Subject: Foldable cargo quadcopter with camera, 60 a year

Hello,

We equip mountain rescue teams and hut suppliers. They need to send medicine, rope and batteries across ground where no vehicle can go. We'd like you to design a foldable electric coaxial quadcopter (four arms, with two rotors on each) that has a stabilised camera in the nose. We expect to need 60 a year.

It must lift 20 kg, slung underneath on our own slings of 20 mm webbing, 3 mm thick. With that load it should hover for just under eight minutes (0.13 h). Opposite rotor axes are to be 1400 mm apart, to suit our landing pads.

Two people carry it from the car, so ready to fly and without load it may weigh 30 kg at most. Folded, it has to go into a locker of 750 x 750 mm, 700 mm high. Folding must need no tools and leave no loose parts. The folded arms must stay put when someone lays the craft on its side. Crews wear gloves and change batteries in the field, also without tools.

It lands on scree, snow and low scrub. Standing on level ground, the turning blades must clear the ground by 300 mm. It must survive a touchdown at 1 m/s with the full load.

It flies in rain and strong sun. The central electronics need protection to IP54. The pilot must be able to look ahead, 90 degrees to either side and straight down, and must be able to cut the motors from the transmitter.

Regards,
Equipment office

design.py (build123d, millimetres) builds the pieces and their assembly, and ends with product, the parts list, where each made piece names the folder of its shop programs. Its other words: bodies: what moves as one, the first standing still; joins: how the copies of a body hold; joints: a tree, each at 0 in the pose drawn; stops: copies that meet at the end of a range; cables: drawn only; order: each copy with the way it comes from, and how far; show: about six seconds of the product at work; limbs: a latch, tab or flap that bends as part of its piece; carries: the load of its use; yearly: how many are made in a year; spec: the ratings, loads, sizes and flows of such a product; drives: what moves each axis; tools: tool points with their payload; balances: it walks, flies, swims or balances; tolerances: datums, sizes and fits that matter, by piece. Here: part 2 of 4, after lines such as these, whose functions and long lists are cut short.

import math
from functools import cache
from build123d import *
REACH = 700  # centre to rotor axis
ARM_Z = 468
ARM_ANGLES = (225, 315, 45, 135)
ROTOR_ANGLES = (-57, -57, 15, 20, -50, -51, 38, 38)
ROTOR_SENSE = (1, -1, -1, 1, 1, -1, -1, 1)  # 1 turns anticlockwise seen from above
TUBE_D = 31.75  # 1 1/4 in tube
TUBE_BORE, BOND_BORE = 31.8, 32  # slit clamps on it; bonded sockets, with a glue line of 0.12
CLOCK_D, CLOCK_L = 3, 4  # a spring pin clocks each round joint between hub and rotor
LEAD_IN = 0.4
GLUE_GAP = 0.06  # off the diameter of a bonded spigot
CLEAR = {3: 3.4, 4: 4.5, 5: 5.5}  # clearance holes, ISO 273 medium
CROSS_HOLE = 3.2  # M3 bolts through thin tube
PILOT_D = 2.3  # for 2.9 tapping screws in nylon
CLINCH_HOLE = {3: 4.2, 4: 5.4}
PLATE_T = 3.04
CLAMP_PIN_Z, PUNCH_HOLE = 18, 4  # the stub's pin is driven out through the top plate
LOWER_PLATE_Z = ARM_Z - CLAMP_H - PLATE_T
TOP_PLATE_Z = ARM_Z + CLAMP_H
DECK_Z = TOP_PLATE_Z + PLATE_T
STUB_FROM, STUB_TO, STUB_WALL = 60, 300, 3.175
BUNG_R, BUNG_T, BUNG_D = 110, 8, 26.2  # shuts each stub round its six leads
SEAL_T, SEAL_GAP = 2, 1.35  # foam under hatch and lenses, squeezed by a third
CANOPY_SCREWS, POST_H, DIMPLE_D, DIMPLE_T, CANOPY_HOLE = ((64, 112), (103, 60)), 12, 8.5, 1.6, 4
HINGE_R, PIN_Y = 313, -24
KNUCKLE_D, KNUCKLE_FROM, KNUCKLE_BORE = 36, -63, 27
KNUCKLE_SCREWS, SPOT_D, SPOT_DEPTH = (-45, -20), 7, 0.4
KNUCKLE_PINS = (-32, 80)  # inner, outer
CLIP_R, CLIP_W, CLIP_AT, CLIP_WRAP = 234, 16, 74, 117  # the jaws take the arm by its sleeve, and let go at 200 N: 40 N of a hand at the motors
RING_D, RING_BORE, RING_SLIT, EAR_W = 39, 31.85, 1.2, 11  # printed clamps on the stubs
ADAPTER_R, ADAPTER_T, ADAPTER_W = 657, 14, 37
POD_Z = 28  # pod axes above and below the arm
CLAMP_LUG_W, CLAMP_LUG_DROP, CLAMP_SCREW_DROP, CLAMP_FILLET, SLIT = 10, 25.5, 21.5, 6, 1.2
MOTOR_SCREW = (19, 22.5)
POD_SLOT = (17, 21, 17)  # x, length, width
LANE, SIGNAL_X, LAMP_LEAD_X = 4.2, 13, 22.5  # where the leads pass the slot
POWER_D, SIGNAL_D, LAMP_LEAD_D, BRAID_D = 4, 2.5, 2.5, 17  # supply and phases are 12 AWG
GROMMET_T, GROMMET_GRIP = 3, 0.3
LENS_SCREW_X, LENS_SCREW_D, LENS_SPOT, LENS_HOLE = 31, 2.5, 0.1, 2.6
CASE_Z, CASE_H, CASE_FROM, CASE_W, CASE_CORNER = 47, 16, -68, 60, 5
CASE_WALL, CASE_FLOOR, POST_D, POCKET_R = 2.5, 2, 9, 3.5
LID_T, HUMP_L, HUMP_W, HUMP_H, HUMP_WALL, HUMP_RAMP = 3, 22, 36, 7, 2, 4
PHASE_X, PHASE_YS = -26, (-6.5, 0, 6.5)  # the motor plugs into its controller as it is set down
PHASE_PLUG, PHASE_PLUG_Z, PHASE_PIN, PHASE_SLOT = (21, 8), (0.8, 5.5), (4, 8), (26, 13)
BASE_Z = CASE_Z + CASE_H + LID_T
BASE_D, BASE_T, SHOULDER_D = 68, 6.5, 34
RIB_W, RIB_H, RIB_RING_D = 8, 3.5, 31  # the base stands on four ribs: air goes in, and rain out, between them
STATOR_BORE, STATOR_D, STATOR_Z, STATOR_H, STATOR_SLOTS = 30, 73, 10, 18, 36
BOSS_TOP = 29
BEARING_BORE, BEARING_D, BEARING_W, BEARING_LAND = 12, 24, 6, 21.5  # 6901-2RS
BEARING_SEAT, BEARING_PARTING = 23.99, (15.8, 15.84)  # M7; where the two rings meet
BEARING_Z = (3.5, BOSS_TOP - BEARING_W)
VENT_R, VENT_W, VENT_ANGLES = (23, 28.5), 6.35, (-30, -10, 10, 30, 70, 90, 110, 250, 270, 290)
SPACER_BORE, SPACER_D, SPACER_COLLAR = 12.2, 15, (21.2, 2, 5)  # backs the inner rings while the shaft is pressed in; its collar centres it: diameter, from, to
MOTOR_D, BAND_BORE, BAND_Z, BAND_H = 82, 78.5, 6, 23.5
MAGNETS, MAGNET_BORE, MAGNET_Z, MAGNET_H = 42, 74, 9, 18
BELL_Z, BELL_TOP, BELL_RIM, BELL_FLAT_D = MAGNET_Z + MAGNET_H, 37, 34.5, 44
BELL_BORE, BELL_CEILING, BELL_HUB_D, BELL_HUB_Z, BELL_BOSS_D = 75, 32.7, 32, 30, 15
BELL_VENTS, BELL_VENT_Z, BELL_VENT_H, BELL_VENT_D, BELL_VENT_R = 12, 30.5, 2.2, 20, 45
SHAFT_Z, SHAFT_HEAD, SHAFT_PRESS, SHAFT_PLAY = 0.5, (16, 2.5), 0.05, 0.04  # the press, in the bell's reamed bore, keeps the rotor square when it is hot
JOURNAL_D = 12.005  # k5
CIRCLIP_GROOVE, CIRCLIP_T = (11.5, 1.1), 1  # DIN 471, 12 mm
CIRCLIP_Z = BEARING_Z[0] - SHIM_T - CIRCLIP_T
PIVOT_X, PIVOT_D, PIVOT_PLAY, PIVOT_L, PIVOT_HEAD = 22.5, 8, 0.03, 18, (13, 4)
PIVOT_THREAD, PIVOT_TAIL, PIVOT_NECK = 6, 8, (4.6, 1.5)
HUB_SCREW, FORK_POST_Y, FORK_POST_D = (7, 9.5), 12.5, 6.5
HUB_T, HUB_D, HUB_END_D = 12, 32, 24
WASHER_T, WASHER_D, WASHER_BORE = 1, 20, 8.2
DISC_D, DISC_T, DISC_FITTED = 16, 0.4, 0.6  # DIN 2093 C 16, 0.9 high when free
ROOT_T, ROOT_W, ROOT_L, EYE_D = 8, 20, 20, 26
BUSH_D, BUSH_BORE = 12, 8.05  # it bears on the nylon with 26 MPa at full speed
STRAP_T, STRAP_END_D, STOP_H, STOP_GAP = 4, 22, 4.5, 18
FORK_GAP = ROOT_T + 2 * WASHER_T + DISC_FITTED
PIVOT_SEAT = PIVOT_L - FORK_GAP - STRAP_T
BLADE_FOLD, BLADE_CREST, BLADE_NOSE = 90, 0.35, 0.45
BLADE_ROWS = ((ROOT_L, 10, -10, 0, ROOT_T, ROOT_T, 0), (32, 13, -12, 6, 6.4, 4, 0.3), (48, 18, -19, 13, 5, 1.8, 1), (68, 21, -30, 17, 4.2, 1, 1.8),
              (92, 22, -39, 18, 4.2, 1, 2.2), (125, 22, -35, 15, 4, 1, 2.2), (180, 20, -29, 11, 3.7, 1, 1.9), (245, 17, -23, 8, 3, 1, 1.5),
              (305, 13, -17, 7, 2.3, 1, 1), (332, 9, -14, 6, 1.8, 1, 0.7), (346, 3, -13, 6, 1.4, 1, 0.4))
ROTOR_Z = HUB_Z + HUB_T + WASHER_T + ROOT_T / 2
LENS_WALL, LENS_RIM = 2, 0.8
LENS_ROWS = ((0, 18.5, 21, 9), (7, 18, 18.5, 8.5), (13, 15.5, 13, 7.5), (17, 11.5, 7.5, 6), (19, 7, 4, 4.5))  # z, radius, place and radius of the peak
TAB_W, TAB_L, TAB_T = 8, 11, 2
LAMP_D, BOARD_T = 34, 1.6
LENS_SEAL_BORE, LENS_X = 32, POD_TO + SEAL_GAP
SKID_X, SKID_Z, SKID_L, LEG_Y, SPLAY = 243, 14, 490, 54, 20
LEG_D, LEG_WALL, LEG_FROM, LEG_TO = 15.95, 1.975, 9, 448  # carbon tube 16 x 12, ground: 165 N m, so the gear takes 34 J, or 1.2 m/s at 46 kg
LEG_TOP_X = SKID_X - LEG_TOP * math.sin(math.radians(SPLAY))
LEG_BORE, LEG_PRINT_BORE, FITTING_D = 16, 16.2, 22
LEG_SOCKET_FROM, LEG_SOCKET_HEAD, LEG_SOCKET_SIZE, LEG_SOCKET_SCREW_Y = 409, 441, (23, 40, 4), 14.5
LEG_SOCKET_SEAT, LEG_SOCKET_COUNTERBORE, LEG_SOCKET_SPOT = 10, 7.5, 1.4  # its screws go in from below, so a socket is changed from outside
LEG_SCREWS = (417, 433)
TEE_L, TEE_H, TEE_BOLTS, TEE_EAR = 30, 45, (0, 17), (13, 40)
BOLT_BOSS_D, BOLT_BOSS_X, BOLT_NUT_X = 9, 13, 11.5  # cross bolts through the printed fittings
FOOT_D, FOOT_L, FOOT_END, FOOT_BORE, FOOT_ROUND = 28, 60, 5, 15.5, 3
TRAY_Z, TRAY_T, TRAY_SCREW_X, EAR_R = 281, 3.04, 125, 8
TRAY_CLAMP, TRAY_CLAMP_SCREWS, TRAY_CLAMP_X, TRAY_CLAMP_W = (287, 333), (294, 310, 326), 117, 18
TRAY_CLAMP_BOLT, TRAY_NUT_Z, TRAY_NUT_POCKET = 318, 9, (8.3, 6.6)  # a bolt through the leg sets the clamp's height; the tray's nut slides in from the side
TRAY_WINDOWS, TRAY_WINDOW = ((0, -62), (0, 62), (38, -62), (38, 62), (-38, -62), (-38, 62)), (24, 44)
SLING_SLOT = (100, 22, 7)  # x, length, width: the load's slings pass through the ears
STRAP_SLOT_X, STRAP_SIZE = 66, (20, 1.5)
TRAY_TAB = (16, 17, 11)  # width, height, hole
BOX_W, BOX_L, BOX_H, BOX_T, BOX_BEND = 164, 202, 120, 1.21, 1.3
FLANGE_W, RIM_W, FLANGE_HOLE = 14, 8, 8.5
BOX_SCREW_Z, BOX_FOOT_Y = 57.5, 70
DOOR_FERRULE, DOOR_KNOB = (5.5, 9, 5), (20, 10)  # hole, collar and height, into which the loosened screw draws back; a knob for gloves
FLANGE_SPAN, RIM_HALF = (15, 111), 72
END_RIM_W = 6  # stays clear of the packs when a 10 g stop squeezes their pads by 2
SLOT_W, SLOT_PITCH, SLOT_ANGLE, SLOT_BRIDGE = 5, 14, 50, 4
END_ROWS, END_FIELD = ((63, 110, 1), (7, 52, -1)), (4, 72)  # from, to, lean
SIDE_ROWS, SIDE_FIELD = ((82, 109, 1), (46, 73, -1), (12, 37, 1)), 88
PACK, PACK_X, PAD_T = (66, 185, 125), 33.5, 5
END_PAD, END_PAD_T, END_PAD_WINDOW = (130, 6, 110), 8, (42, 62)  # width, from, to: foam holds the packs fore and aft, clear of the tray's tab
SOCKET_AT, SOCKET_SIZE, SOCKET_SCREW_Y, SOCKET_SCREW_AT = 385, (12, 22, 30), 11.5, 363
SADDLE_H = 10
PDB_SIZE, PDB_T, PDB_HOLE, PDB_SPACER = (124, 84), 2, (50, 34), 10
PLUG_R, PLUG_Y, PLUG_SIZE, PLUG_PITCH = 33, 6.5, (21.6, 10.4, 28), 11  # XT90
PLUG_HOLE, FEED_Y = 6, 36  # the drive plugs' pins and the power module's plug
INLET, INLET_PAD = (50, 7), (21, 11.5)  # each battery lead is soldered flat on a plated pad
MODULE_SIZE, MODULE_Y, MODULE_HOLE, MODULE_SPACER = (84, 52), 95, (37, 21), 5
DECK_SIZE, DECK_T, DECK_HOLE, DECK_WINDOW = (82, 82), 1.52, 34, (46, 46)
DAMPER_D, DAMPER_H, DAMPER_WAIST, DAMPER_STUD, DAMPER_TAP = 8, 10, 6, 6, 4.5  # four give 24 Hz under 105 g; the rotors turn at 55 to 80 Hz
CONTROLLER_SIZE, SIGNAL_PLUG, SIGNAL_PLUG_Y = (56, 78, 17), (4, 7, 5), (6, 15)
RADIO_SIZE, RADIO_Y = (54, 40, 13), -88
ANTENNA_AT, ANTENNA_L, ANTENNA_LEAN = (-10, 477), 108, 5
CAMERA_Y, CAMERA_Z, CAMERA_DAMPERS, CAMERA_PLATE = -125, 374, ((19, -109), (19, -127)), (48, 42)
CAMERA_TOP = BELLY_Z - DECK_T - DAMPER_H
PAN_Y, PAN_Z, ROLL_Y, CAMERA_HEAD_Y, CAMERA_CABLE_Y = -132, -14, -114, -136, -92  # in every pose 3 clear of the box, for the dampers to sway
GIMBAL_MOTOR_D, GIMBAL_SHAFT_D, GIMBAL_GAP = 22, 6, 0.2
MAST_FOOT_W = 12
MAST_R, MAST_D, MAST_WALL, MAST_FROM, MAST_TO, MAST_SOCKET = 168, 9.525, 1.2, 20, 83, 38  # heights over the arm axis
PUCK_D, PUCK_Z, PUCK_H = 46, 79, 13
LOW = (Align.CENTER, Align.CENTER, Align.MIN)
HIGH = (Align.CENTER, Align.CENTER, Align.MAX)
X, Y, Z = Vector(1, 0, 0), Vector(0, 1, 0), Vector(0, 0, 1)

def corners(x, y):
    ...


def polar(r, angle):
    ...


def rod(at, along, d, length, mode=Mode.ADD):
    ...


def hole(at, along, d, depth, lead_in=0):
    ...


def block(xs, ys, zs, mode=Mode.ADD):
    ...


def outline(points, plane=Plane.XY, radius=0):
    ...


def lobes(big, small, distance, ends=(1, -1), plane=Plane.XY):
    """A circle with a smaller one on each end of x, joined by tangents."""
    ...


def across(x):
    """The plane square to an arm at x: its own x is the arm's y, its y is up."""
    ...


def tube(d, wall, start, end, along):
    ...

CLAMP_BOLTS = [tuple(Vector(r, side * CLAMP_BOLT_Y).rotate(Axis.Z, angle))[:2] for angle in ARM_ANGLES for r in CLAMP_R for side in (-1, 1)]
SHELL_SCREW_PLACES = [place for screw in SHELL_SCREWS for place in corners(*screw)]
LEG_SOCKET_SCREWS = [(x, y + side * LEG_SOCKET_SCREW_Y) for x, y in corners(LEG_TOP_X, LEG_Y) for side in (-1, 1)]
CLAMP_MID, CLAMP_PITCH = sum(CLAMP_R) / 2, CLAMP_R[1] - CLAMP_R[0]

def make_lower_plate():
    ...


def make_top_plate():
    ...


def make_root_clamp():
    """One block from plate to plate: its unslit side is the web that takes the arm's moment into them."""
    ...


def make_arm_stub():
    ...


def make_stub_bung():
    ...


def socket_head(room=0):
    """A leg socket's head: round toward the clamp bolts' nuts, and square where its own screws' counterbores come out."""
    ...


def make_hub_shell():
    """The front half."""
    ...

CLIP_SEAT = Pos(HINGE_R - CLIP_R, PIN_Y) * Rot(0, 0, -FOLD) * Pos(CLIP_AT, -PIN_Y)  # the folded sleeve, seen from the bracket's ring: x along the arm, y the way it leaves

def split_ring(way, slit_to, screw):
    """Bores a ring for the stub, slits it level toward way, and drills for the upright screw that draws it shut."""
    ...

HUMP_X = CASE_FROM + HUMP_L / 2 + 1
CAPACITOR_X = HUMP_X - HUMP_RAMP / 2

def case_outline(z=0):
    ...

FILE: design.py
def make_esc_lid():
    top, end = LID_T + HUMP_H, HUMP_X + HUMP_L / 2
    with BuildPart() as lid:
        extrude(case_outline(), LID_T)
        with BuildSketch():
            with Locations((HUMP_X, 0)):
                RectangleRounded(HUMP_L, HUMP_W, POCKET_R + HUMP_WALL)
        extrude(amount=top)
        extrude(outline([(end - HUMP_RAMP, top), (end, top - HUMP_RAMP), (end, top)], Plane.XZ), HUMP_W, both=True, mode=Mode.SUBTRACT)
        with BuildSketch():  # room for the capacitors
            with Locations((CAPACITOR_X, 0)):
                RectangleRounded(HUMP_L - 2 * HUMP_WALL - HUMP_RAMP, HUMP_W - 2 * HUMP_WALL, POCKET_R)
        extrude(amount=top - HUMP_WALL, mode=Mode.SUBTRACT)
        with BuildSketch():
            with Locations((PHASE_X, 0)):
                SlotOverall(*PHASE_SLOT, rotation=90)
            with Locations(*corners(*MOTOR_SCREW)):
                Circle(CLEAR[4] / 2)
        extrude(amount=LID_T, mode=Mode.SUBTRACT)
    return lid.part


def make_lead_grommet():
    x, length, width = POD_SLOT
    with BuildPart() as grommet:
        with BuildSketch():
            with Locations((x, 0)):
                SlotOverall(length + GROMMET_GRIP, width + GROMMET_GRIP)
            for places, d in ((((x, LANE), (x, -LANE)), POWER_D), ([(SIGNAL_X, 0)], SIGNAL_D), ([(LAMP_LEAD_X, 0)], LAMP_LEAD_D)):
                with Locations(*places):
                    Circle(d / 2, mode=Mode.SUBTRACT)
        extrude(amount=GROMMET_T)
    return grommet.part


def make_phase_grommet():
    with BuildPart() as grommet:
        with BuildSketch():
            SlotOverall(*[size + GROMMET_GRIP for size in PHASE_SLOT], rotation=90)
            SlotOverall(*PHASE_PLUG, rotation=90, mode=Mode.SUBTRACT)
        extrude(amount=LID_T)
    return grommet.part


ESC_BOARD_Z = 6  # over the case's floor
ESC_TOP = ESC_BOARD_Z + BOARD_T


def make_speed_controller():
    with BuildPart() as esc:
        block((-62, 4), (-16, 16), (0, 2.5))  # heat spreader
        with Locations((-29, 0, 2.5)), GridLocations(10.5, 15, 6, 2):
            Box(9, 12, ESC_BOARD_Z - 2.5, align=LOW)  # twelve MOSFETs
        block((-63, 33), (-16.5, 16.5), (ESC_BOARD_Z, ESC_TOP))
        for y in (-10, 0, 10):
            rod((CAPACITOR_X, y, ESC_TOP), Z, 8, 14)  # capacitors
        mouth = CASE_H + LID_T - CASE_FLOOR + PHASE_PLUG_Z[0] - 0.3
        with BuildSketch(Plane((PHASE_X, 0, ESC_TOP))):  # the motor's socket
            SlotOverall(*PHASE_PLUG, rotation=90)
        extrude(amount=mouth - ESC_TOP)
        for y in PHASE_YS:
            hole((PHASE_X, y, mouth), -Z, *PHASE_PIN, LEAD_IN)
        block((-6, 6), (-6, 6), (ESC_TOP, ESC_TOP + 1.4))  # processor
        block((12, 22), (-5, 5), (ESC_TOP, ESC_TOP + 4))  # the lamp's 12 V converter
    return esc.part


def make_phase_plug():
    low, high = PHASE_PLUG_Z
    with BuildPart() as plug:
        with BuildSketch(Plane.XY.offset(low)):
            SlotOverall(*PHASE_PLUG, rotation=90)
        extrude(amount=high - low)
        for y in PHASE_YS:
            rod((0, y, low), -Z, *PHASE_PIN)
    return plug.part


def base_ribs():
    """What the motor's base stands on: a ring round the bearing, and a rib out to each screw."""
    with BuildSketch() as ribs:
        Circle(RIB_RING_D / 2)
        for x, y in corners(*MOTOR_SCREW):
            Rectangle(BASE_D, RIB_W, math.degrees(math.atan2(y, x)), align=(Align.MIN, Align.CENTER))
        fillet([v for v in ribs.vertices() if abs(math.hypot(v.X, v.Y) - RIB_RING_D / 2) < 0.01], POCKET_R)
    return ribs.sketch


def make_motor_base():
    r, land, boss = BEARING_SEAT / 2, BEARING_LAND / 2, (STATOR_BORE - GLUE_GAP) / 2
    lower, upper, ribs = BEARING_Z[0] + BEARING_W, BEARING_Z[1], base_ribs()
    with BuildPart() as base:
        revolve(outline([(r + LEAD_IN, 0), (BASE_D / 2 - 1, 0), (BASE_D / 2, 1), (BASE_D / 2, BASE_T), (SHOULDER_D / 2, BASE_T), (SHOULDER_D / 2, STATOR_Z), (boss, STATOR_Z),
                         (boss, BOSS_TOP - LEAD_IN), (boss - LEAD_IN, BOSS_TOP), (r + LEAD_IN, BOSS_TOP), (r, BOSS_TOP - LEAD_IN), (r, upper), (land, upper), (land, lower),
                         (r, lower), (r, LEAD_IN)], Plane.XZ), Axis.Z)
        with BuildSketch():
            Circle(BASE_D / 2 + 1)
            add(ribs, mode=Mode.SUBTRACT)
        extrude(amount=RIB_H, mode=Mode.SUBTRACT)
        with BuildSketch():
            for angle in VENT_ANGLES:
                SlotCenterPoint(polar(sum(VENT_R) / 2, angle), polar(VENT_R[1], angle), VENT_W)
            with Locations((PHASE_X, 0)):
                SlotOverall(*[size + 0.2 for size in PHASE_PLUG], rotation=90)
            with Locations(*corners(*MOTOR_SCREW)):
                Circle(2)
        extrude(amount=BASE_T, mode=Mode.SUBTRACT)
    return base.part


SPACER_L = BEARING_Z[1] - BEARING_Z[0] - BEARING_W


def make_bearing_spacer():
    collar, low, high = SPACER_COLLAR
    with BuildPart() as spacer:
        rod((0, 0, 0), Z, SPACER_D, SPACER_L)
        rod(Z * low, Z, collar, high - low)
        hole(Z * SPACER_L, -Z, SPACER_BORE, SPACER_L, LEAD_IN)
    return spacer.part


COIL_R, COIL_OVERHANG, TOOTH_W = (25, 34.4), 2.5, 2.4


def stator_section():
    with BuildSketch() as section:
        Circle(STATOR_D / 2)
        Circle(COIL_R[1] + 0.4, mode=Mode.SUBTRACT)
        with PolarLocations(STATOR_D / 2 - 1, STATOR_SLOTS, 180 / STATOR_SLOTS):
            Rectangle(4, 1.6, mode=Mode.SUBTRACT)
        with PolarLocations(sum(COIL_R) / 2, STATOR_SLOTS):
            Rectangle(COIL_R[1] - COIL_R[0] + 2, TOOTH_W)
        Circle(COIL_R[0] - 0.4)
        Circle(STATOR_BORE / 2, mode=Mode.SUBTRACT)
        with PolarLocations(19.5, 12):
            Circle(2.5, mode=Mode.SUBTRACT)
    return section.sketch


def make_stator_core():
    with BuildPart() as core:
        extrude(stator_section(), STATOR_H)
    return core.part


def make_stator_winding():
    with BuildPart() as winding:
        revolve(outline([(COIL_R[0], -COIL_OVERHANG), (COIL_R[1], -COIL_OVERHANG), (COIL_R[1], STATOR_H + COIL_OVERHANG), (COIL_R[0], STATOR_H + COIL_OVERHANG)], Plane.XZ), Axis.Z)
        with PolarLocations(sum(COIL_R) / 2, STATOR_SLOTS):
            Box(12, TOOTH_W + 0.02, STATOR_H, align=LOW, mode=Mode.SUBTRACT)
        with PolarLocations(sum(COIL_R) / 2, STATOR_SLOTS, 180 / STATOR_SLOTS):
            Box(12, 0.6, 30, align=LOW, mode=Mode.SUBTRACT)
    return winding.part


def make_rotor_ring():
    with BuildPart() as ring:
        tube(MOTOR_D, (MOTOR_D - BAND_BORE) / 2, 0, BAND_H, Z)
        with BuildSketch(Plane.XY.offset(MAGNET_Z - BAND_Z)):
            with PolarLocations(MAGNET_BORE / 2, MAGNETS):
                Rectangle(2.6, 4.6, align=(Align.MIN, Align.CENTER))
        extrude(amount=MAGNET_H)
    return ring.part


def make_motor_bell():
    spigot, seat = (BAND_BORE - GLUE_GAP) / 2, BAND_Z + BAND_H
    with BuildPart() as bell:
        revolve(outline([(0, BOSS_TOP), (BELL_BOSS_D / 2, BOSS_TOP), (BELL_BOSS_D / 2, BELL_HUB_Z), (BELL_HUB_D / 2, BELL_HUB_Z), (BELL_HUB_D / 2, BELL_CEILING), (BELL_BORE / 2, BELL_CEILING),
                         (BELL_BORE / 2, BELL_Z + 0.2), (spigot - LEAD_IN, BELL_Z + 0.2), (spigot, BELL_Z + 0.2 + LEAD_IN), (spigot, seat), (MOTOR_D / 2, seat), (MOTOR_D / 2, BELL_RIM - 0.6),
                         (MOTOR_D / 2 - 0.6, BELL_RIM), (BELL_FLAT_D / 2, BELL_TOP), (0, BELL_TOP)], Plane.XZ), Axis.Z)
        hole(Z * BELL_TOP, -Z, BEARING_BORE, BELL_TOP, LEAD_IN)
        for x, y in corners(*HUB_SCREW):
            hole((x, y, BELL_TOP), -Z, 3, BELL_TOP - BELL_HUB_Z)
        with Locations((0, 0, BELL_VENT_Z)), PolarLocations(BELL_VENT_R, BELL_VENTS):
            Cylinder(BELL_VENT_D / 2, BELL_VENT_H, align=LOW, mode=Mode.SUBTRACT)
    return bell.part


def make_motor_shaft():
    r, press, head = JOURNAL_D / 2, (BEARING_BORE + SHAFT_PRESS) / 2, (SHAFT_HEAD[0] - SHAFT_PLAY) / 2
    groove, top = (CIRCLIP_Z, CIRCLIP_Z + CIRCLIP_GROOVE[1]), BELL_TOP + SHAFT_HEAD[1]
    with BuildPart() as shaft:
        revolve(outline([(0, SHAFT_Z), (r - LEAD_IN, SHAFT_Z), (r, SHAFT_Z + LEAD_IN), (r, groove[0]), (CIRCLIP_GROOVE[0] / 2, groove[0]), (CIRCLIP_GROOVE[0] / 2, groove[1]), (r, groove[1]),
                         (r, BOSS_TOP), (press, BOSS_TOP + 0.5), (press, BELL_TOP), (head, BELL_TOP), (head, top - LEAD_IN), (head - LEAD_IN, top), (0, top)], Plane.XZ), Axis.Z)
    return shaft.part


def make_bearing_ring(bore, outside):
    with BuildPart() as ring:
        tube(outside, (outside - bore) / 2, 0, BEARING_W, Z)
        chamfer(ring.edges().filter_by(GeomType.CIRCLE).filter_by(lambda e: min(abs(2 * e.radius - d) for d in (BEARING_BORE, BEARING_D)) < 0.01), 0.3)
    return ring.part


def make_circlip():
    r = CIRCLIP_GROOVE[0] / 2
    with BuildPart() as clip:
        with BuildSketch():
            with Locations((0, 0.36)):
                Circle(r + 1.44)
            with Locations((0, -0.6 * r)):
                Rectangle(10.1, 10, align=(Align.CENTER, Align.MAX))
            Circle(r + 3.3, mode=Mode.INTERSECT)
            Circle(r, mode=Mode.SUBTRACT)
            Rectangle(3.3, 20, align=(Align.CENTER, Align.MAX), mode=Mode.SUBTRACT)
            with Locations((-3.35, -6.55), (3.35, -6.55)):
                Circle(0.85, mode=Mode.SUBTRACT)
        extrude(amount=CIRCLIP_T)
    return clip.part


PIVOT_PLACES, FORK_POSTS = [(-PIVOT_X, 0), (PIVOT_X, 0)], [(0, -FORK_POST_Y), (0, FORK_POST_Y)]


def make_propeller_hub():
    with BuildPart() as hub:
        extrude(lobes(HUB_D / 2, HUB_END_D / 2, PIVOT_X), HUB_T)
        hole((0, 0, 0), Z, SHAFT_HEAD[0], HUB_T)
        for places, d in ((corners(*HUB_SCREW), CLEAR[3]), (FORK_POSTS, 3), (PIVOT_PLACES, PIVOT_THREAD)):
            with Locations(*places):
                Hole(d / 2)
        for x, y in PIVOT_PLACES:
            hole((x, y, HUB_T), -Z, PIVOT_D, PIVOT_SEAT, LEAD_IN)
    return hub.part


def make_propeller_strap():
    """Two posts bolt it solidly to the hub, so that each pivot stands in a fork."""
    stop = PIVOT_X - ROOT_W / 2
    with BuildPart() as strap:
        extrude(lobes(HUB_D / 2, STRAP_END_D / 2, PIVOT_X), -STOP_H)
        block((-50, 50), (-STOP_GAP / 2, STOP_GAP / 2), (0, -STOP_H), Mode.SUBTRACT)
        block((-stop, stop), (-20, 20), (0, -STOP_H), Mode.INTERSECT)  # two pads that the folded blades meet
        extrude(lobes(HUB_D / 2, STRAP_END_D / 2, PIVOT_X), STRAP_T)
        with BuildSketch(Plane.XY.offset(-STOP_H)):
            with Locations(*FORK_POSTS):
                Circle(FORK_POST_D / 2)
        extrude(amount=STOP_H - FORK_GAP)
        for places, d in ((PIVOT_PLACES, PIVOT_D), (FORK_POSTS, CLEAR[3])):
            with Locations(*places):
                Hole(d / 2)
    return strap.part


def blade_line(row, side):
    """The curve across the blade at one row, from the leading edge back: its top (1), middle (0) or underside (-1)."""
    x, lead, trail, pitch, thick, edge, camber = row
    slope, crest = math.tan(math.radians(pitch)), lead + (trail - lead) * BLADE_CREST
    rises = (side * edge / 2, 2 * camber + side * (thick - edge / 2), side * edge / 2)
    return Edge.make_bezier(*[(x, y, y * slope + rise) for y, rise in zip((lead, crest, trail), rises)])


def blade_section(row):
    top, under = blade_line(row, 1), blade_line(row, -1)
    nose = Edge.make_three_point_arc(under @ 0, (under @ 0 + top @ 0) / 2 + Y * BLADE_NOSE, top @ 0)
    return Face(Wire([top, Edge.make_line(top @ 1, under @ 1), under, nose]))


@cache
def make_blade_ccw():
    with BuildPart() as blade:
        loft([blade_section(row) for row in BLADE_ROWS])
        rod(Z * (-ROOT_T / 2), Z, EYE_D, ROOT_T)
        block((0, ROOT_L), (-ROOT_W / 2, ROOT_W / 2), (-ROOT_T / 2, ROOT_T / 2))
        hole(Z * (-ROOT_T / 2), Z, BUSH_D, ROOT_T)
    return blade.part


def make_blade_cw():
    other = make_blade_ccw()
    with BuildPart() as blade:
        add(mirror(other, Plane.XZ, mode=Mode.PRIVATE))
    return blade.part


def make_pivot_screw():
    """Its shoulder's end is z = 0."""
    r, thread_r, neck_r, neck_l = (PIVOT_D - PIVOT_PLAY) / 2, PIVOT_THREAD / 2, PIVOT_NECK[0] / 2, PIVOT_NECK[1]
    head, top = PIVOT_HEAD[0] / 2, PIVOT_L + PIVOT_HEAD[1]
    with BuildPart() as screw:
        revolve(outline([(0, -PIVOT_TAIL), (thread_r - 0.6, -PIVOT_TAIL), (thread_r, 0.6 - PIVOT_TAIL), (thread_r, -neck_l), (neck_r, -neck_l), (neck_r, 0), (r, 0), (r, PIVOT_L), (head, PIVOT_L),
                         (head, top - 0.6), (head - 0.6, top), (0, top)], Plane.XZ), Axis.Z)
        with BuildSketch(Plane.XY.offset(top)):
            RegularPolygon(2, 6, major_radius=False)
        extrude(amount=-2.8, mode=Mode.SUBTRACT)
    return screw.part


def make_disc_spring():
    """As fitted, standing on its inner edge."""
    with BuildPart() as disc:
        revolve(outline([(WASHER_BORE / 2, 0), (DISC_D / 2, DISC_FITTED - DISC_T), (DISC_D / 2, DISC_FITTED), (WASHER_BORE / 2, DISC_T)], Plane.XZ), Axis.Z)
    return disc.part


def lens_section(row, inset=0, z=None):
    height, r, peak, peak_r = row
    return lobes(r - inset, peak_r - inset, peak + 0.001 * inset, (1,), Plane((0, 0, height if z is None else z), x_dir=Y, z_dir=Z))


@cache
def lens_body(inset=0):
    rows = [lens_section(row) for row in LENS_ROWS]
    if inset:
        rows = [lens_section(row, inset * (1 + 0.1 * k), row[0] - inset * k / (len(LENS_ROWS) - 1)) for k, row in enumerate(LENS_ROWS)]
    with BuildPart() as body:
        loft(rows)
        if not inset:
            extrude(lens_section(LENS_ROWS[0], -LENS_RIM), BOARD_T)
    return body.part


def lens_moulding():
    outside, inside = lens_body(), lens_body(LENS_WALL)
    tab_r = TUBE_BORE / 2 - 0.1
    with BuildPart() as tabs:
        revolve(outline([(tab_r - 0.2, -TAB_L), (tab_r, 0), (tab_r, BOARD_T), (tab_r + 1, BOARD_T), (tab_r + 1, 6), (tab_r - 1.5, 12.5), (tab_r - TAB_T - 0.2, 12.5), (tab_r - TAB_T + 0.2, -TAB_L)], Plane.XZ), Axis.Z)
        extrude(outline([(-TAB_W / 2 + 0.2, -TAB_L), (TAB_W / 2 - 0.2, -TAB_L), (TAB_W / 2 + 0.2, 13), (-TAB_W / 2 - 0.2, 13)], Plane.YZ), 30, both=True, mode=Mode.INTERSECT)
    with BuildPart() as lens:
        add(outside)
        add(inside, mode=Mode.SUBTRACT)
        hole((0, 0, 0), Z, LAMP_D + 0.3, BOARD_T)
        add(tabs.part)
    return lens.part


def make_lens():
    moulding = lens_moulding()
    with BuildPart() as lens:
        add(moulding)
        hole((-20, 0, LENS_SCREW_X - LENS_X), X, LENS_HOLE, 40)
    return lens.part


def make_lens_seal():
    with BuildPart() as seal:
        extrude(lens_section(LENS_ROWS[0]), SEAL_T)
        Hole(LENS_SEAL_BORE / 2)
    return seal.part


def make_lamp_board():
    with BuildPart() as board:
        with BuildSketch():
            Circle(LAMP_D / 2)
            with Locations((LAMP_D / 2, 0), (-LAMP_D / 2, 0)):
                RectangleRounded(8.4, TAB_W + 0.8, 0.6, mode=Mode.SUBTRACT)
        extrude(amount=BOARD_T)
    return board.part


# ---------------------------------------------------------------- Landing gear
LEG_PLANE = Plane(Pos(SKID_X, 0, SKID_Z) * Rot(0, -SPLAY, 0))
LEVEL = Plane(LEG_PLANE.location.inverse())  # the floor's own axes, seen from a leg


def make_leg():
    with BuildPart() as leg:
        tube(LEG_D, LEG_WALL, LEG_FROM, LEG_TO, Z)
        for z in (TEE_BOLTS[1], *LEG_SCREWS):
            hole((-LEG_D, 0, z), X, CROSS_HOLE, 2 * LEG_D)
        hole((0, -LEG_D, TRAY_CLAMP_BOLT), Y, CROSS_HOLE, 2 * LEG_D)
    return leg.part


def make_skid():
    with BuildPart() as skid:
        tube(LEG_D, LEG_WALL, -SKID_L / 2, SKID_L / 2, Y)
        for y in (-LEG_Y, LEG_Y):
            hole((-LEG_D, y, 0), X, CROSS_HOLE, 2 * LEG_D)
    return skid.part


def make_leg_socket():
    top = LEVEL.from_local_coords((LEG_TOP_X, 0, LOWER_PLATE_Z))
    with BuildPart() as socket:
        rod(Z * LEG_SOCKET_FROM, Z, FITTING_D, LEG_SOCKET_HEAD - LEG_SOCKET_FROM)
        with BuildSketch(Plane.XY.offset(LEG_SOCKET_HEAD)):
            add(socket_head())
        extrude(amount=30)
        split(bisect_by=Plane(top, z_dir=LEVEL.z_dir), keep=Keep.BOTTOM)
        hole(Z * LEG_SOCKET_FROM, Z, LEG_BORE, LEG_TO - LEG_SOCKET_FROM, LEAD_IN)
        for side in (-1, 1):
            at = top + Y * (side * LEG_SOCKET_SCREW_Y)
            hole(at, -LEVEL.z_dir, CLEAR[4], LEG_SOCKET_SEAT)
            hole(at - LEVEL.z_dir * LEG_SOCKET_SEAT, -LEVEL.z_dir, LEG_SOCKET_COUNTERBORE, 20)
        for z in LEG_SCREWS:
            hole((FITTING_D / 2, 0, z), -X, SPOT_D, LEG_SOCKET_SPOT)
            hole((0, 0, z), X, CLEAR[3], FITTING_D / 2)
            hole((0, 0, z), -X, 3, FITTING_D / 2)
    return socket.part


def nut_pocket(at, out):
    """Keeps a cross bolt's nut from turning."""
    with BuildSketch(Plane(at + out * BOLT_NUT_X, z_dir=out)) as pocket:
        RegularPolygon(2.9, 6, major_radius=False)
    return pocket.sketch


def make_skid_tee():
    ear_y, ear_z = TEE_EAR
    with BuildPart() as tee:
        rod(Y * (-TEE_L / 2), Y, FITTING_D, TEE_L)
        rod((0, 0, 0), Z, FITTING_D - 0.4, TEE_H)
        extrude(outline([(-TEE_L / 2 + 1, 0), (TEE_L / 2 - 1, 0), (TEE_L / 2 - 1, 11), (9, 24), (-9, 24), (-TEE_L / 2 + 1, 11)], Plane.YZ), 4, both=True)
        with BuildSketch(Plane.YZ.offset(-3)):
            with Locations((0, ear_z)):
                SlotCenterToCenter(2 * ear_y, 8)
        extrude(amount=EAR_W)
        for z in TEE_BOLTS:
            rod((-BOLT_BOSS_X, 0, z), X, BOLT_BOSS_D, 2 * BOLT_BOSS_X)
        hole(Y * -TEE_L, Y, LEG_PRINT_BORE, 2 * TEE_L)
        hole(Z * TEE_H, -Z, LEG_PRINT_BORE, TEE_H - LEG_FROM, LEAD_IN)
        block((-RING_SLIT / 2, RING_SLIT / 2), (-20, 20), (25, TEE_H), Mode.SUBTRACT)
        for z in TEE_BOLTS:
            hole((-20, 0, z), X, CLEAR[3], 40)
            extrude(nut_pocket(Z * z, -X), 3, mode=Mode.SUBTRACT)
        for y in (-ear_y, ear_y):
            hole((-3, y, ear_z), -X, 6.2, 10)
            hole((0, y, ear_z), -X, CLEAR[3], 3)
            hole((0, y, ear_z), X, PILOT_D, 10)
    return tee.part


def make_skid_foot():
    with BuildPart() as foot:
        rod((0, 0, 0), Z, FOOT_D, FOOT_L)
        fillet(foot.edges().filter_by(GeomType.CIRCLE), FOOT_ROUND)
        hole(Z * FOOT_L, -Z, FOOT_BORE, FOOT_L - FOOT_END, 0.6)
    return foot.part


TRAY_CLAMP_SCREW_X = FITTING_D / 2 + 2.5


def make_tray_clamp():
    start, end = TRAY_CLAMP
    side_view = Plane(LEVEL.origin, x_dir=LEVEL.x_dir, z_dir=-Y)
    foot, head = (LEG_PLANE.from_local_coords((0, 0, z)) for z in (start, end - 2))
    with BuildPart() as clamp:
        rod(Z * start, Z, FITTING_D, end - start)
        extrude(outline([(TRAY_CLAMP_X, TRAY_Z), (TRAY_SCREW_X + 7, TRAY_Z), (foot.X, foot.Z + 2), (head.X, head.Z), (TRAY_CLAMP_X, head.Z - 5)], side_view), TRAY_CLAMP_W / 2, both=True)
        with BuildSketch(Plane.XZ.offset(3)):
            with Locations(*[(TRAY_CLAMP_SCREW_X / 2 + 2, z) for z in TRAY_CLAMP_SCREWS]):
                SlotCenterToCenter(TRAY_CLAMP_SCREW_X - 4, 8)
        extrude(amount=-EAR_W)
        rod((0, -BOLT_BOSS_X, TRAY_CLAMP_BOLT), Y, BOLT_BOSS_D, 2 * BOLT_BOSS_X)
        hole((0, -20, TRAY_CLAMP_BOLT), Y, CLEAR[3], 40)
        extrude(nut_pocket(Z * TRAY_CLAMP_BOLT, Y), 3, mode=Mode.SUBTRACT)
        hole(Z * (start - 10), Z, LEG_PRINT_BORE, end - start + 20)
        block((0, 30), (-RING_SLIT / 2, RING_SLIT / 2), (start - 10, end + 10), Mode.SUBTRACT)
        for z in TRAY_CLAMP_SCREWS:
            hole((TRAY_CLAMP_SCREW_X, -3, z), -Y, 6.2, 10)
            hole((TRAY_CLAMP_SCREW_X, 0, z), -Y, CLEAR[3], 3)
            hole((TRAY_CLAMP_SCREW_X, 0, z), Y, PILOT_D, 10)
        flats, high = TRAY_NUT_POCKET
        hole(LEVEL.from_local_coords((TRAY_SCREW_X, 0, TRAY_Z)), LEVEL.z_dir, CLEAR[5], TRAY_NUT_Z + high + 3)
        with BuildSketch(LEVEL.offset(TRAY_Z + TRAY_NUT_Z)):
            with Locations((TRAY_SCREW_X, 0)):
                RegularPolygon(flats / 2, 6, major_radius=False)
                Rectangle(2 * flats, flats, align=(Align.MAX, Align.CENTER))
        extrude(amount=high, mode=Mode.SUBTRACT)
    return clamp.part


BOX_FOOT_SCREWS = corners(BOX_W / 2 - FLANGE_HOLE, BOX_FOOT_Y)
TRAY_END = BOX_L / 2 - BOX_T  # the end panels stand on the tray's ends
TAB_RELIEF = (3, 2 * TRAY_T + 1.5)


def tray_outline():
    """The tray seen from above, without its tab."""
    w, l = BOX_W / 2, BOX_L / 2
    with BuildSketch() as sketch:
        Rectangle(BOX_W, BOX_L)
        for sx, sy in corners(1, 1):
            Polygon((sx * w, sy * l), (sx * w, sy * 8), (sx * (w + 20), sy * 28), (sx * (TRAY_SCREW_X + EAR_R), sy * (LEG_Y - 8)), (sx * (TRAY_SCREW_X + EAR_R), sy * (LEG_Y + 8)), align=None)
        fillet([v for v in sketch.vertices() if abs(v.X) > w - 0.1 and abs(v.Y) < l - 1], 6)
        with Locations(*TRAY_WINDOWS):
            RectangleRounded(*TRAY_WINDOW, 6, mode=Mode.SUBTRACT)
        with Locations(*corners(SLING_SLOT[0], LEG_Y + 2)):
            SlotOverall(*SLING_SLOT[1:], rotation=90, mode=Mode.SUBTRACT)
        with Locations((STRAP_SLOT_X, 0), (-STRAP_SLOT_X, 0)):
            SlotOverall(STRAP_SIZE[0] + 7, 6, rotation=90, mode=Mode.SUBTRACT)
        for places, d in ((corners(TRAY_SCREW_X, LEG_Y), CLEAR[5]), (BOX_FOOT_SCREWS, CLEAR[3])):
            with Locations(*places):
                Circle(d / 2, mode=Mode.SUBTRACT)
        with Locations((0, -l)):
            Rectangle(TRAY_TAB[0] + 2 * TAB_RELIEF[0], 2 * (BOX_T + TAB_RELIEF[1]), mode=Mode.SUBTRACT)
    return sketch.sketch


def flange(plane, span, width, t=BOX_T, r=BOX_BEND, web=0):
    """A right-angle bend with its leg. The plane's origin is the outer corner, its x runs back along the web, its y up the leg."""
    with BuildSketch(plane.offset(span[0])) as section:
        with Locations((r + t, r + t)):
            Circle(r + t)
            Circle(r, mode=Mode.SUBTRACT)
        Rectangle(r + t, r + t, align=Align.MIN, mode=Mode.INTERSECT)
        with Locations((0, r + t)):
            Rectangle(t, width - r - t, align=Align.MIN)
        if web:
            with Locations((r + t, 0)):
                Rectangle(web, t, align=Align.MIN)
    extrude(section.sketch, span[1] - span[0], plane.z_dir)

def make_tray():
    with BuildPart() as tray:
        extrude(tray_outline(), TRAY_T)
        flange(Plane((0, -TRAY_END, 0), x_dir=Y, z_dir=X), (-TRAY_TAB[0] / 2, TRAY_TAB[0] / 2), TRAY_TAB[1] + TRAY_T, TRAY_T, TRAY_T, 2)
        hole((0, -TRAY_END, TRAY_T + TRAY_TAB[2]), Y, 3, TRAY_T)
    return tray.part


def slanted_slots(x0, x1, z0, z1, lean):
    """Both ends of each vent slot in a field; the long ones have a bridge."""
    x0, x1, z0, z1 = x0 + SLOT_W / 2, x1 - SLOT_W / 2, z0 + SLOT_W / 2, z1 - SLOT_W / 2
    way = Vector(lean * math.cos(math.radians(SLOT_ANGLE)), math.sin(math.radians(SLOT_ANGLE)))
    full, slots = (z1 - z0) / way.Y, []
    for k in range(-20, 21):
        start = Vector((x0 + x1) / 2 + k * SLOT_PITCH - way.X * full / 2, z0)
        a, b = sorted((x - start.X) / way.X for x in (x0, x1))
        a, b = max(a, 0), min(b, full)
        cut, gap = a + (b - a) * (0.35 if k % 2 else 0.65), (SLOT_W + SLOT_BRIDGE) / 2
        parts = ((a, cut - gap), (cut + gap, b)) if b - a > 32 else ((a, b),)
        slots += [(start + way * p, start + way * q) for p, q in parts if q - p > 3]
    return slots


BEND_OUT = BOX_T + BOX_BEND


def end_web(screw_hole):
    """The flat of an end panel between its edges and the rim's bend: x across, y up."""
    right = [slot for z0, z1, lean in END_ROWS for slot in slanted_slots(*END_FIELD, z0, z1, -lean)]
    with BuildSketch() as web:
        Rectangle(BOX_W, BOX_H - BEND_OUT, align=(Align.CENTER, Align.MIN))
        for a, b in right:
            for side in (-1, 1):
                SlotCenterPoint((side * (a.X + b.X) / 2, (a.Y + b.Y) / 2), (side * b.X, b.Y), SLOT_W, mode=Mode.SUBTRACT)
        with Locations((0, TRAY_TAB[2])):
            Circle(CLEAR[3] / 2, mode=Mode.SUBTRACT)
        with Locations(*[(side * (BOX_W / 2 - FLANGE_HOLE), BOX_SCREW_Z) for side in (-1, 1)]):
            Circle(screw_hole / 2, mode=Mode.SUBTRACT)
    return web.sketch


def make_box_end(screw_hole=CLEAR[3]):
    """Drawn face down: z points into the box."""
    with BuildPart() as panel:
        extrude(end_web(screw_hole), BOX_T)
        flange(Plane((0, BOX_H, 0), x_dir=-Y, z_dir=-X), (-RIM_HALF, RIM_HALF), END_RIM_W)
    return panel.part


def side_web():
    """The flat of a side panel between its four bends: x along the box, y up."""
    with BuildSketch() as web:
        with Locations((0, BOX_H / 2)):
            Rectangle(2 * (TRAY_END - BEND_OUT), BOX_H - 2 * BEND_OUT)
        for z0, z1, lean in SIDE_ROWS:
            for a, b in slanted_slots(-SIDE_FIELD, SIDE_FIELD, z0, z1, -lean):
                SlotCenterPoint((a + b) / 2, b, SLOT_W, mode=Mode.SUBTRACT)
    return web.sketch


def make_box_side():
    """Drawn face down: z points into the box."""
    half = TRAY_END - BEND_OUT
    with BuildPart() as panel:
        extrude(side_web(), BOX_T)
        flange(Plane((0, BOX_H, 0), x_dir=-Y, z_dir=-X), (-half, half), RIM_W)
        flange(Plane((0, 0, 0), x_dir=Y, z_dir=X), (-half, half), FLANGE_W)
        flange(Plane((TRAY_END, 0, 0), x_dir=-X, z_dir=Y), FLANGE_SPAN, FLANGE_W)
        flange(Plane((-TRAY_END, 0, 0), x_dir=X, z_dir=-Y), [-z for z in FLANGE_SPAN[::-1]], FLANGE_W)
        for side in (-1, 1):
            hole((side * BOX_FOOT_Y, 0, FLANGE_HOLE), Y, CLINCH_HOLE[3], BOX_T)
            hole((side * TRAY_END, BOX_SCREW_Z, FLANGE_HOLE), X * -side, CLINCH_HOLE[3], BOX_T)
    return panel.part


def make_battery_pad():
    with BuildPart() as pad:
        with BuildSketch():
            RectangleRounded(124, 176, 6)
            with Locations(*TRAY_WINDOWS):
                RectangleRounded(*TRAY_WINDOW, 6, mode=Mode.SUBTRACT)
        extrude(amount=PAD_T)
    return pad.part


def make_end_pad():
    """Drawn as it lies on an end panel."""
    width, low, high = END_PAD
    with BuildPart() as pad:
        with BuildSketch():
            with Locations((0, (low + high) / 2)):
                RectangleRounded(width, high - low, 4)
                with Locations((PACK_X, 4), (-PACK_X, 4)):
                    RectangleRounded(*END_PAD_WINDOW, 6, mode=Mode.SUBTRACT)
            RectangleRounded(TRAY_TAB[0] + 4, 2 * TRAY_TAB[1] + 4, 2, mode=Mode.SUBTRACT)
        extrude(amount=END_PAD_T)
    return pad.part


def make_battery():
    with BuildPart() as pack:
        Box(*PACK, align=LOW)
        fillet(pack.edges(), 4)
    return pack.part


def make_battery_strap():
    width, t = STRAP_SIZE
    half, low, high = PACK_X + PACK[0] / 2, -TRAY_T, PAD_T + PACK[2]
    with BuildPart() as strap:
        for grow, mode in ((t, Mode.ADD), (0, Mode.SUBTRACT)):
            extrude(outline([(-half - grow, low - grow), (half + grow, low - grow), (half + grow, high + grow), (-half - grow, high + grow)], Plane.XZ, 2.5 + grow), width / 2, both=True, mode=mode)
    return strap.part


def make_plug_saddle():
    """With the battery socket as its cap, it clamps the leg."""
    with BuildPart() as saddle:
        with BuildSketch():
            Circle(FITTING_D / 2)
            with Locations((2, 0)):
                RectangleRounded(16, 2 * SOCKET_SCREW_Y + 8, 3)
            with Locations((LEG_D / 2 - 0.8, 0)):
                Rectangle(20, 40, align=(Align.MIN, Align.CENTER), mode=Mode.SUBTRACT)
            with Locations((10, 0)):
                SlotCenterToCenter(20, LEG_BORE, mode=Mode.SUBTRACT)
        extrude(amount=SADDLE_H / 2, both=True)
        for y in (-SOCKET_SCREW_Y, SOCKET_SCREW_Y):
            hole((10, y, 0), -X, PILOT_D, 20)
    return saddle.part


HOOD_L, PLUG_L, POLE_Z = 15, 12, 6


def make_battery_socket():
    t, w, h = SOCKET_SIZE
    with BuildPart() as socket:
        Box(t, w, h)
        fillet(socket.edges().filter_by(Axis.Y), 2)
        block((-t / 2, t / 2), (-0.6, 0.6), (-h / 2 + 3, h / 2 - 3), Mode.SUBTRACT)
        block((-t / 2 + 0.6, t / 2 - 0.6), (-1, 1), (-h / 2 + 2, h / 2 - 2))
        with BuildSketch(Plane.YZ):
            with Locations((0, SOCKET_SCREW_AT - SOCKET_AT)):
                SlotCenterToCenter(2 * SOCKET_SCREW_Y, 8)
                Rectangle(12, 9, align=(Align.CENTER, Align.MIN))
        extrude(amount=t / 2, both=True)
        for y in (-SOCKET_SCREW_Y, SOCKET_SCREW_Y):
            hole((-t, y, SOCKET_SCREW_AT - SOCKET_AT), X, CLEAR[3], 2 * t)
    return socket.part


def make_plug_hood(length):
    t, _, h = SOCKET_SIZE
    with BuildPart() as hood:
        loft([outline(corners(t / 2, h / 2), Plane.XZ, 2), outline(corners(t / 2 - 1, POLE_Z + 4), Plane.XZ.offset(length), 2)])
    return hood.part


# ---------------------------------------------------------------- Electronics and fittings
def bare_board(size, holes, thickness, radius=4):
    with BuildPart() as board:
        with BuildSketch():
            RectangleRounded(*size, radius)
            with Locations(*corners(*holes)):
                Circle(1.6, mode=Mode.SUBTRACT)
        extrude(amount=thickness)
    return board.part


def make_distribution_board():
    blank = bare_board(PDB_SIZE, PDB_HOLE, PDB_T)
    with BuildPart() as board:
        add(blank)
        with PolarLocations(PLUG_R, len(ARM_ANGLES), ARM_ANGLES[0]), GridLocations(PLUG_PITCH, 2 * PLUG_Y, 2, 2):
            Hole(PLUG_HOLE / 2)
        with Locations(*corners(*INLET)):
            Hole(PLUG_HOLE / 2)
    return board.part


def make_power_module():
    return bare_board(MODULE_SIZE, MODULE_HOLE, BOARD_T)


def make_drive_plug():
    l, w, h = PLUG_SIZE
    with BuildPart() as plug:
        extrude(outline([(-l / 2, -w / 2), (l / 2 - 2.5, -w / 2), (l / 2, -1.6), (l / 2, 1.6), (l / 2 - 2.5, w / 2), (-l / 2, w / 2)]), h)
        for side in (-1, 1):
            rod(X * (side * PLUG_PITCH / 2), -Z, PLUG_HOLE - 0.3, 3)
    return plug.part


def make_controller_deck():
    with BuildPart() as deck:
        with BuildSketch():
            RectangleRounded(*DECK_SIZE, 7)
            RectangleRounded(*DECK_WINDOW, 5, mode=Mode.SUBTRACT)
            with Locations(*corners(DECK_HOLE, DECK_HOLE)):
                Circle(CLEAR[3] / 2, mode=Mode.SUBTRACT)
        extrude(amount=DECK_T)
    return deck.part


def make_damper():
    r, waist, cap = DAMPER_D / 2, DAMPER_WAIST / 2, 2
    with BuildPart() as damper:
        with BuildSketch(Plane.XZ):
            with BuildLine():
                Polyline((r, cap), (r, 0), (0, 0), (0, DAMPER_H), (r, DAMPER_H), (r, DAMPER_H - cap))
                ThreePointArc((r, DAMPER_H - cap), (waist, DAMPER_H / 2), (r, cap))
            make_face()
        revolve(axis=Axis.Z)
        rod((0, 0, 0), -Z, 3, DAMPER_STUD)
        hole(Z * DAMPER_H, -Z, 3, DAMPER_TAP)
    return damper.part


def finned_case(size, fins):
    with BuildPart() as case:
        Box(*size, align=LOW)
        fillet(case.edges().filter_by(Axis.Z), 4)
        with Locations((0, 0, size[2])), GridLocations(5, 1, fins, 1):
            Box(2.5, size[1] - 14, 1.5, align=HIGH, mode=Mode.SUBTRACT)
    return case.part


def make_flight_controller():
    case = finned_case(CONTROLLER_SIZE, 7)
    with BuildPart() as controller:
        add(case)
        with Locations(*[(x, y, CONTROLLER_SIZE[2] / 2) for row in SIGNAL_PLUG_Y for x, y in corners((CONTROLLER_SIZE[0] + SIGNAL_PLUG[0]) / 2, row)]):
            Box(*SIGNAL_PLUG)  # a keyed plug for each drive
    return controller.part


def make_radio():
    return finned_case(RADIO_SIZE, 9)


def make_radio_antenna():
    """Its stud points to -x, through the shell's wall."""
    with BuildPart() as antenna:
        rod((0, 0, 0), -X, 6, 8)
        rod((0, 0, 0), X, 10, 8)
        with BuildSketch(Plane(Pos(6, 0, 0) * Rot(0, -ANTENNA_LEAN, 0)) * Rot(0, 90, 0)):
            with Locations((ANTENNA_L / 2 - 4, 0)):
                SlotOverall(ANTENNA_L + 8, 9.6)
        extrude(amount=1.5, both=True)
    return antenna.part


CAMERA_SCREWS = [(side * x, y) for x, y in CAMERA_DAMPERS for side in (-1, 1)]


def camera_plate_outline(z=0):
    with BuildSketch(Plane.XY.offset(z)) as sketch:
        with Locations((0, CAMERA_Y)):
            RectangleRounded(*CAMERA_PLATE, 4)
        with Locations(*CAMERA_SCREWS):
            Circle(CLEAR[3] / 2, mode=Mode.SUBTRACT)
    return sketch.sketch


def make_camera_plate():
    with BuildPart() as plate:
        extrude(camera_plate_outline(), DECK_T)
    return plate.part


ROLL_Z = CAMERA_Z - CAMERA_TOP
TILT_X = 14 + GIMBAL_GAP


def make_camera_gimbal():
    """The gimbal's base, with the pan motor's stator. Its top face is z = 0, for both arms too."""
    with BuildPart() as gimbal:
        extrude(camera_plate_outline(), -1.5)
        loft([Pos(0, PAN_Y) * outline(corners(15, 13.5), Plane.XY.offset(-1.5), 4), Pos(0, PAN_Y) * outline(corners(14, 12.5), Plane.XY.offset(PAN_Z), 4)])
        hole((0, PAN_Y, PAN_Z), Z, GIMBAL_SHAFT_D + 0.1, 8)
    return gimbal.part


def make_pan_arm():
    top, back = PAN_Z - GIMBAL_GAP, ROLL_Y + 7
    with BuildPart() as arm:
        rod((0, PAN_Y, top), -Z, GIMBAL_MOTOR_D, 7)
        rod((0, PAN_Y, top), Z, GIMBAL_SHAFT_D, 8 + GIMBAL_GAP)
        extrude(outline([(PAN_Y, top - 2), (ROLL_Y - 5, top - 2), (back, top - 14), (back, ROLL_Z), (back - 5, ROLL_Z), (back - 5, top - 16), (ROLL_Y - 7, top - 7), (PAN_Y, top - 7)], Plane.YZ), 5, both=True)
        rod((0, ROLL_Y, ROLL_Z), Y, GIMBAL_MOTOR_D, back - ROLL_Y)
        hole((0, ROLL_Y, ROLL_Z), Y, GIMBAL_SHAFT_D + 0.1, 6)
    return arm.part


def make_roll_arm():
    back = ROLL_Y - GIMBAL_GAP
    with BuildPart() as arm:
        rod((0, back, ROLL_Z), -Y, GIMBAL_MOTOR_D, 3)
        rod((0, back, ROLL_Z), Y, GIMBAL_SHAFT_D, 6 + GIMBAL_GAP)
        extrude(outline([(0, back - 5), (0, back), (17, back), (25, back - 8), (25, CAMERA_HEAD_Y), (21, CAMERA_HEAD_Y), (21, back - 10), (16, back - 5)], Plane.XY.offset(ROLL_Z)), 5, both=True)
        rod((TILT_X, CAMERA_HEAD_Y, ROLL_Z), X, 19, 12)
        hole((TILT_X, CAMERA_HEAD_Y, ROLL_Z), X, GIMBAL_SHAFT_D + 0.1, 6)
    return arm.part


def make_camera_head():
    with BuildPart() as head:
        Box(28, 24, 24)
        fillet(head.edges(), 7)
        rod((0, -6, 0), -Y, 21, 9)
        hole((0, -15, 0), Y, 15, 1.2)
        rod((0, -13.8, 0), -Y, 8, 0.8)
        rod((12, 0, 0), X, GIMBAL_SHAFT_D, 8)
    return head.part


MAST_EAR = RING_D / 2 + 3.5


def make_mast_foot():
    with BuildPart() as foot:
        rod(X * (-MAST_FOOT_W / 2), X, RING_D, MAST_FOOT_W)
        with BuildSketch(Plane.XY.offset(3 - EAR_W)):
            SlotCenterPoint((0, MAST_EAR - 4), (0, MAST_EAR), MAST_FOOT_W - 2)
        extrude(amount=EAR_W)
        with Locations((0, 0, TUBE_D / 2)):
            Cone(8.5, 6.5, MAST_SOCKET - TUBE_D / 2, align=LOW)
        hole(Z * MAST_SOCKET, -Z, MAST_D + 0.15, MAST_SOCKET - MAST_FROM, LEAD_IN)
        split_ring(Y, 40, MAST_EAR)
    return foot.part


def make_mast():
    with BuildPart() as mast:
        tube(MAST_D, MAST_WALL, 0, MAST_TO - MAST_FROM, Z)
    return mast.part


def make_gnss_antenna():
    with BuildPart() as puck:
        revolve(outline([(0, 0), (PUCK_D / 2 - 5, 0), (PUCK_D / 2, 4), (PUCK_D / 2, 8), (PUCK_D / 2 - 4, PUCK_H - 1), (0, PUCK_H)], Plane.XZ), Axis.Z)
        hole((0, 0, 0), Z, MAST_D + 0.1, MAST_TO - PUCK_Z)
    return puck.part


# ---------------------------------------------------------------- Standard parts
HEADS = {"ISO4762": {3: (5.5, 3, 2.5), 4: (7, 4, 3)}, "ISO7380": {2.5: (4.7, 1.4, 1.5), 3: (5.7, 1.65, 2), 5: (9.5, 2.75, 3)}}  # across, high, key


def make_screw(kind, d, length):
    head, high, key = HEADS[kind][d]
    rim = [(head / 2, 0.9 * high), (0.45 * head, high)] if kind == "ISO4762" else [(head / 2, 0.15 * high), (0.455 * head, 0.4 * high), (0.25 * head, high)]
    with BuildPart() as screw:
        revolve(outline([(0, -length), (0.38 * d, -length), (d / 2, 0.12 * d - length), (d / 2, 0), (head / 2, 0), *rim, (0, high)], Plane.XZ), Axis.Z)
        with BuildSketch(Plane.XY.offset(high)):
            RegularPolygon(key / 2, 6, major_radius=False)
        extrude(amount=-0.55 * high, mode=Mode.SUBTRACT)
    return screw.part


def make_tapping_screw(length):
    with BuildPart() as screw:
        revolve(outline([(0, -length), (0.3, -length), (1.45, 2.3 - length), (1.45, 0), (2.75, 0), (2.75, 1.4), (1.8, 2.4), (0, 2.4)], Plane.XZ), Axis.Z)
        with Locations((0, 0, 2.4)):
            Box(2.8, 0.7, 1.3, align=HIGH, mode=Mode.SUBTRACT)
            Box(0.7, 2.8, 1.3, align=HIGH, mode=Mode.SUBTRACT)
    return screw.part


def make_standoff():
    with BuildPart() as post:
        with BuildSketch():
            RegularPolygon(2.75, 6, major_radius=False)
        extrude(amount=POST_H)
        rod((0, 0, 0), -Z, 3, 6)
        hole(Z * POST_H, -Z, 3, 6)
    return post.part


def make_thumb_screw():
    """With the ferrule that keeps it in the door."""
    shank, collar, high = DOOR_FERRULE
    with BuildPart() as screw:
        rod((0, 0, 0), -Z, 3, 5)
        rod((0, 0, 0), -Z, shank, 1)
        rod((0, 0, 0), Z, collar, high)
        rod(Z * high, Z, *DOOR_KNOB)
    return screw.part


def make_nut(d, flats, high, collar=0):
    with BuildPart() as nut:
        with BuildSketch():
            RegularPolygon(flats / 2, 6, major_radius=False)
        extrude(amount=high)
        if collar:
            rod(Z * high, Z, flats - 0.4, collar)
        hole((0, 0, 0), Z, d, high + collar)
    return nut.part


def make_clinch_nut(d, outside, high):
    with BuildPart() as nut:
        rod((0, 0, 0), Z, outside, high)
        rod((0, 0, 0), -Z, CLINCH_HOLE[d], 0.9)
        hole(Z * high, -Z, d, high + 1)
    return nut.part


def make_ring(bore, outside, start, end):
    with BuildPart() as ring:
        tube(outside, (outside - bore) / 2, start, end, Z)
    return ring.part


def make_spring_pin():
    """ISO 8752, as fitted. Its outer end is z = 0."""
    with BuildPart() as pin:
        tube(CLOCK_D, 0.6, -CLOCK_L, 0, Z)
        block((0, CLOCK_D), (-0.15, 0.15), (-CLOCK_L, 0), Mode.SUBTRACT)
    return pin.part


def make_e_clip():
    with BuildPart() as clip:
        with BuildSketch():
            Circle(4.5)
            Circle(2, mode=Mode.SUBTRACT)
            Polygon((0, -1.5), (6, -2.2), (6, 2.2), (0, 1.5), align=None, mode=Mode.SUBTRACT)
        extrude(amount=0.7)
    return clip.part


# ---------------------------------------------------------------- Where things stand
def put(piece, frames, *places):
    """Copies of a piece: each of the places in each of the frames."""
    return [frame * place * piece for frame in frames for place in places or [Pos()]]


def seat(at, out):
    """The place of a screw whose head bears at a point and looks along out."""
    return Plane(at, z_dir=out).location


def upright(points, z, out=Z):
    return [seat((x, y, z), out) for x, y in points]


WORLD = [Pos()]
HALVES = [Pos(), Rot(0, 0, 180)]
FLIPS = (Pos(), Rot(180, 0, 0))
ARMS = [Rot(0, 0, angle) * Pos(0, 0, ARM_Z) for angle in ARM_ANGLES]
HINGES = [arm * Pos(HINGE_R, 0, 0) for arm in ARMS]
ADAPTERS = [arm * Pos(ADAPTER_R, 0, 0) for arm in ARMS]
UNITS = [arm * Pos(REACH, 0, 0) * flip for arm in ARMS for flip in FLIPS]
PODS = [unit * Pos(0, 0, POD_Z) for unit in UNITS]
MOTORS = [unit * Pos(0, 0, BASE_Z) for unit in UNITS]
ROTORS = [Pos(unit.position) * Rot(0, 0, angle) * FLIPS[k % 2] for k, (unit, angle) in enumerate(zip(UNITS, ROTOR_ANGLES))]
PIVOTS = [rotor * half * Pos(PIVOT_X, 0, 0) for rotor in ROTORS for half in HALVES]
BLADES = [pivot * Pos(0, 0, ROTOR_Z) * FLIPS[n // 2 % 2] for n, pivot in enumerate(PIVOTS)]
BLADES_OF = {sense: [n for n in range(16) if ROTOR_SENSE[n // 2] == sense] for sense in (1, -1)}
SKIDS = [half * LEG_PLANE.location for half in HALVES]  # right, left
LEGS = [skid * Pos(0, y, 0) for skid in SKIDS for y in (-LEG_Y, LEG_Y)]
REAR_LEGS = [LEGS[1], LEGS[2]]
TRAY_EARS = [half * Pos(TRAY_SCREW_X, y, TRAY_Z) for half in HALVES for y in (-LEG_Y, LEG_Y)]
SOCKETS = [Pos(side * SKID_X, LEG_Y, SKID_Z) * Rot(0, -side * SPLAY, 0) * Pos(side * (LEG_D + SOCKET_SIZE[0]) / 2, 0, SOCKET_AT) for side in (1, -1)]
BOX_SIDES = [half * Plane((BOX_W / 2, 0, TRAY_Z), x_dir=-Y, z_dir=-X).location for half in HALVES]
BOX_ENDS = [half * Plane((0, -BOX_L / 2, TRAY_Z), x_dir=-X, z_dir=Y).location for half in HALVES]
BOX_END_SCREWS = [seat((side * (BOX_W / 2 - FLANGE_HOLE), BOX_SCREW_Z, 0), -Z) for side in (-1, 1)]
MAST_FOOT = ARMS[0] * Pos(MAST_R, 0, 0)
CLAMP_SEAT = lambda x: seat((x, -CLAMP_LUG_W / 2, -CLAMP_SCREW_DROP), -Y)
CONTROLLER_Z = DECK_Z + DAMPER_H + DECK_T
MODULE_Z = DECK_Z + MODULE_SPACER
RINGS = [arm * Pos(CLIP_R, 0, 0) for arm in ARMS]
CLIPS = [ring * CLIP_SEAT for ring in RINGS]
END_PADS = [end * Pos(0, 0, BOX_T) for end in BOX_ENDS]

if __name__ == "__main__":
    button_5, button_6, cap_10 = (make_screw(*size) for size in (("ISO7380", 3, 5), ("ISO7380", 3, 6), ("ISO4762", 3, 10)))
    tapping, pin, cross_bolt, cross_nut = make_tapping_screw(9.5), make_spring_pin(), make_screw("ISO7380", 3, 30), make_nut(3, 5.5, 2.4, 1.6)
    assembly = Compound(children=[
        Pos(0, 0, LOWER_PLATE_Z) * make_lower_plate(),  # Lower plate-1
        Pos(0, 0, TOP_PLATE_Z) * make_top_plate(),  # Top plate-1
        *put(make_root_clamp(), ARMS, Pos(CLAMP_MID, 0, 0)),  # Root clamp
        *put(make_screw("ISO4762", 4, 50), WORLD, *upright(CLAMP_BOLTS, DECK_Z)),  # Clamp bolt
        *put(make_clinch_nut(4, 7.9, 2), WORLD, *upright(CLAMP_BOLTS, LOWER_PLATE_Z, -Z), *upright(LEG_SOCKET_SCREWS, LOWER_PLATE_Z + PLATE_T)),  # Plate clinch nut
        *put(make_arm_stub(), ARMS, Pos(STUB_FROM, 0, 0)),  # Arm stub
        *put(pin, ARMS, Pos(CLAMP_MID, 0, CLAMP_PIN_Z), Pos(HINGE_R + KNUCKLE_PINS[0], 0, KNUCKLE_D / 2 - 0.1)),  # Stub pin
        *put(make_stub_bung(), ARMS, across(BUNG_R).location),  # Stub bung
        *put(make_hub_shell(), HALVES),  # Hub shell
        *put(tapping, WORLD, *upright(SHELL_SCREW_PLACES, LOWER_PLATE_Z + PLATE_T)),  # Shell screw
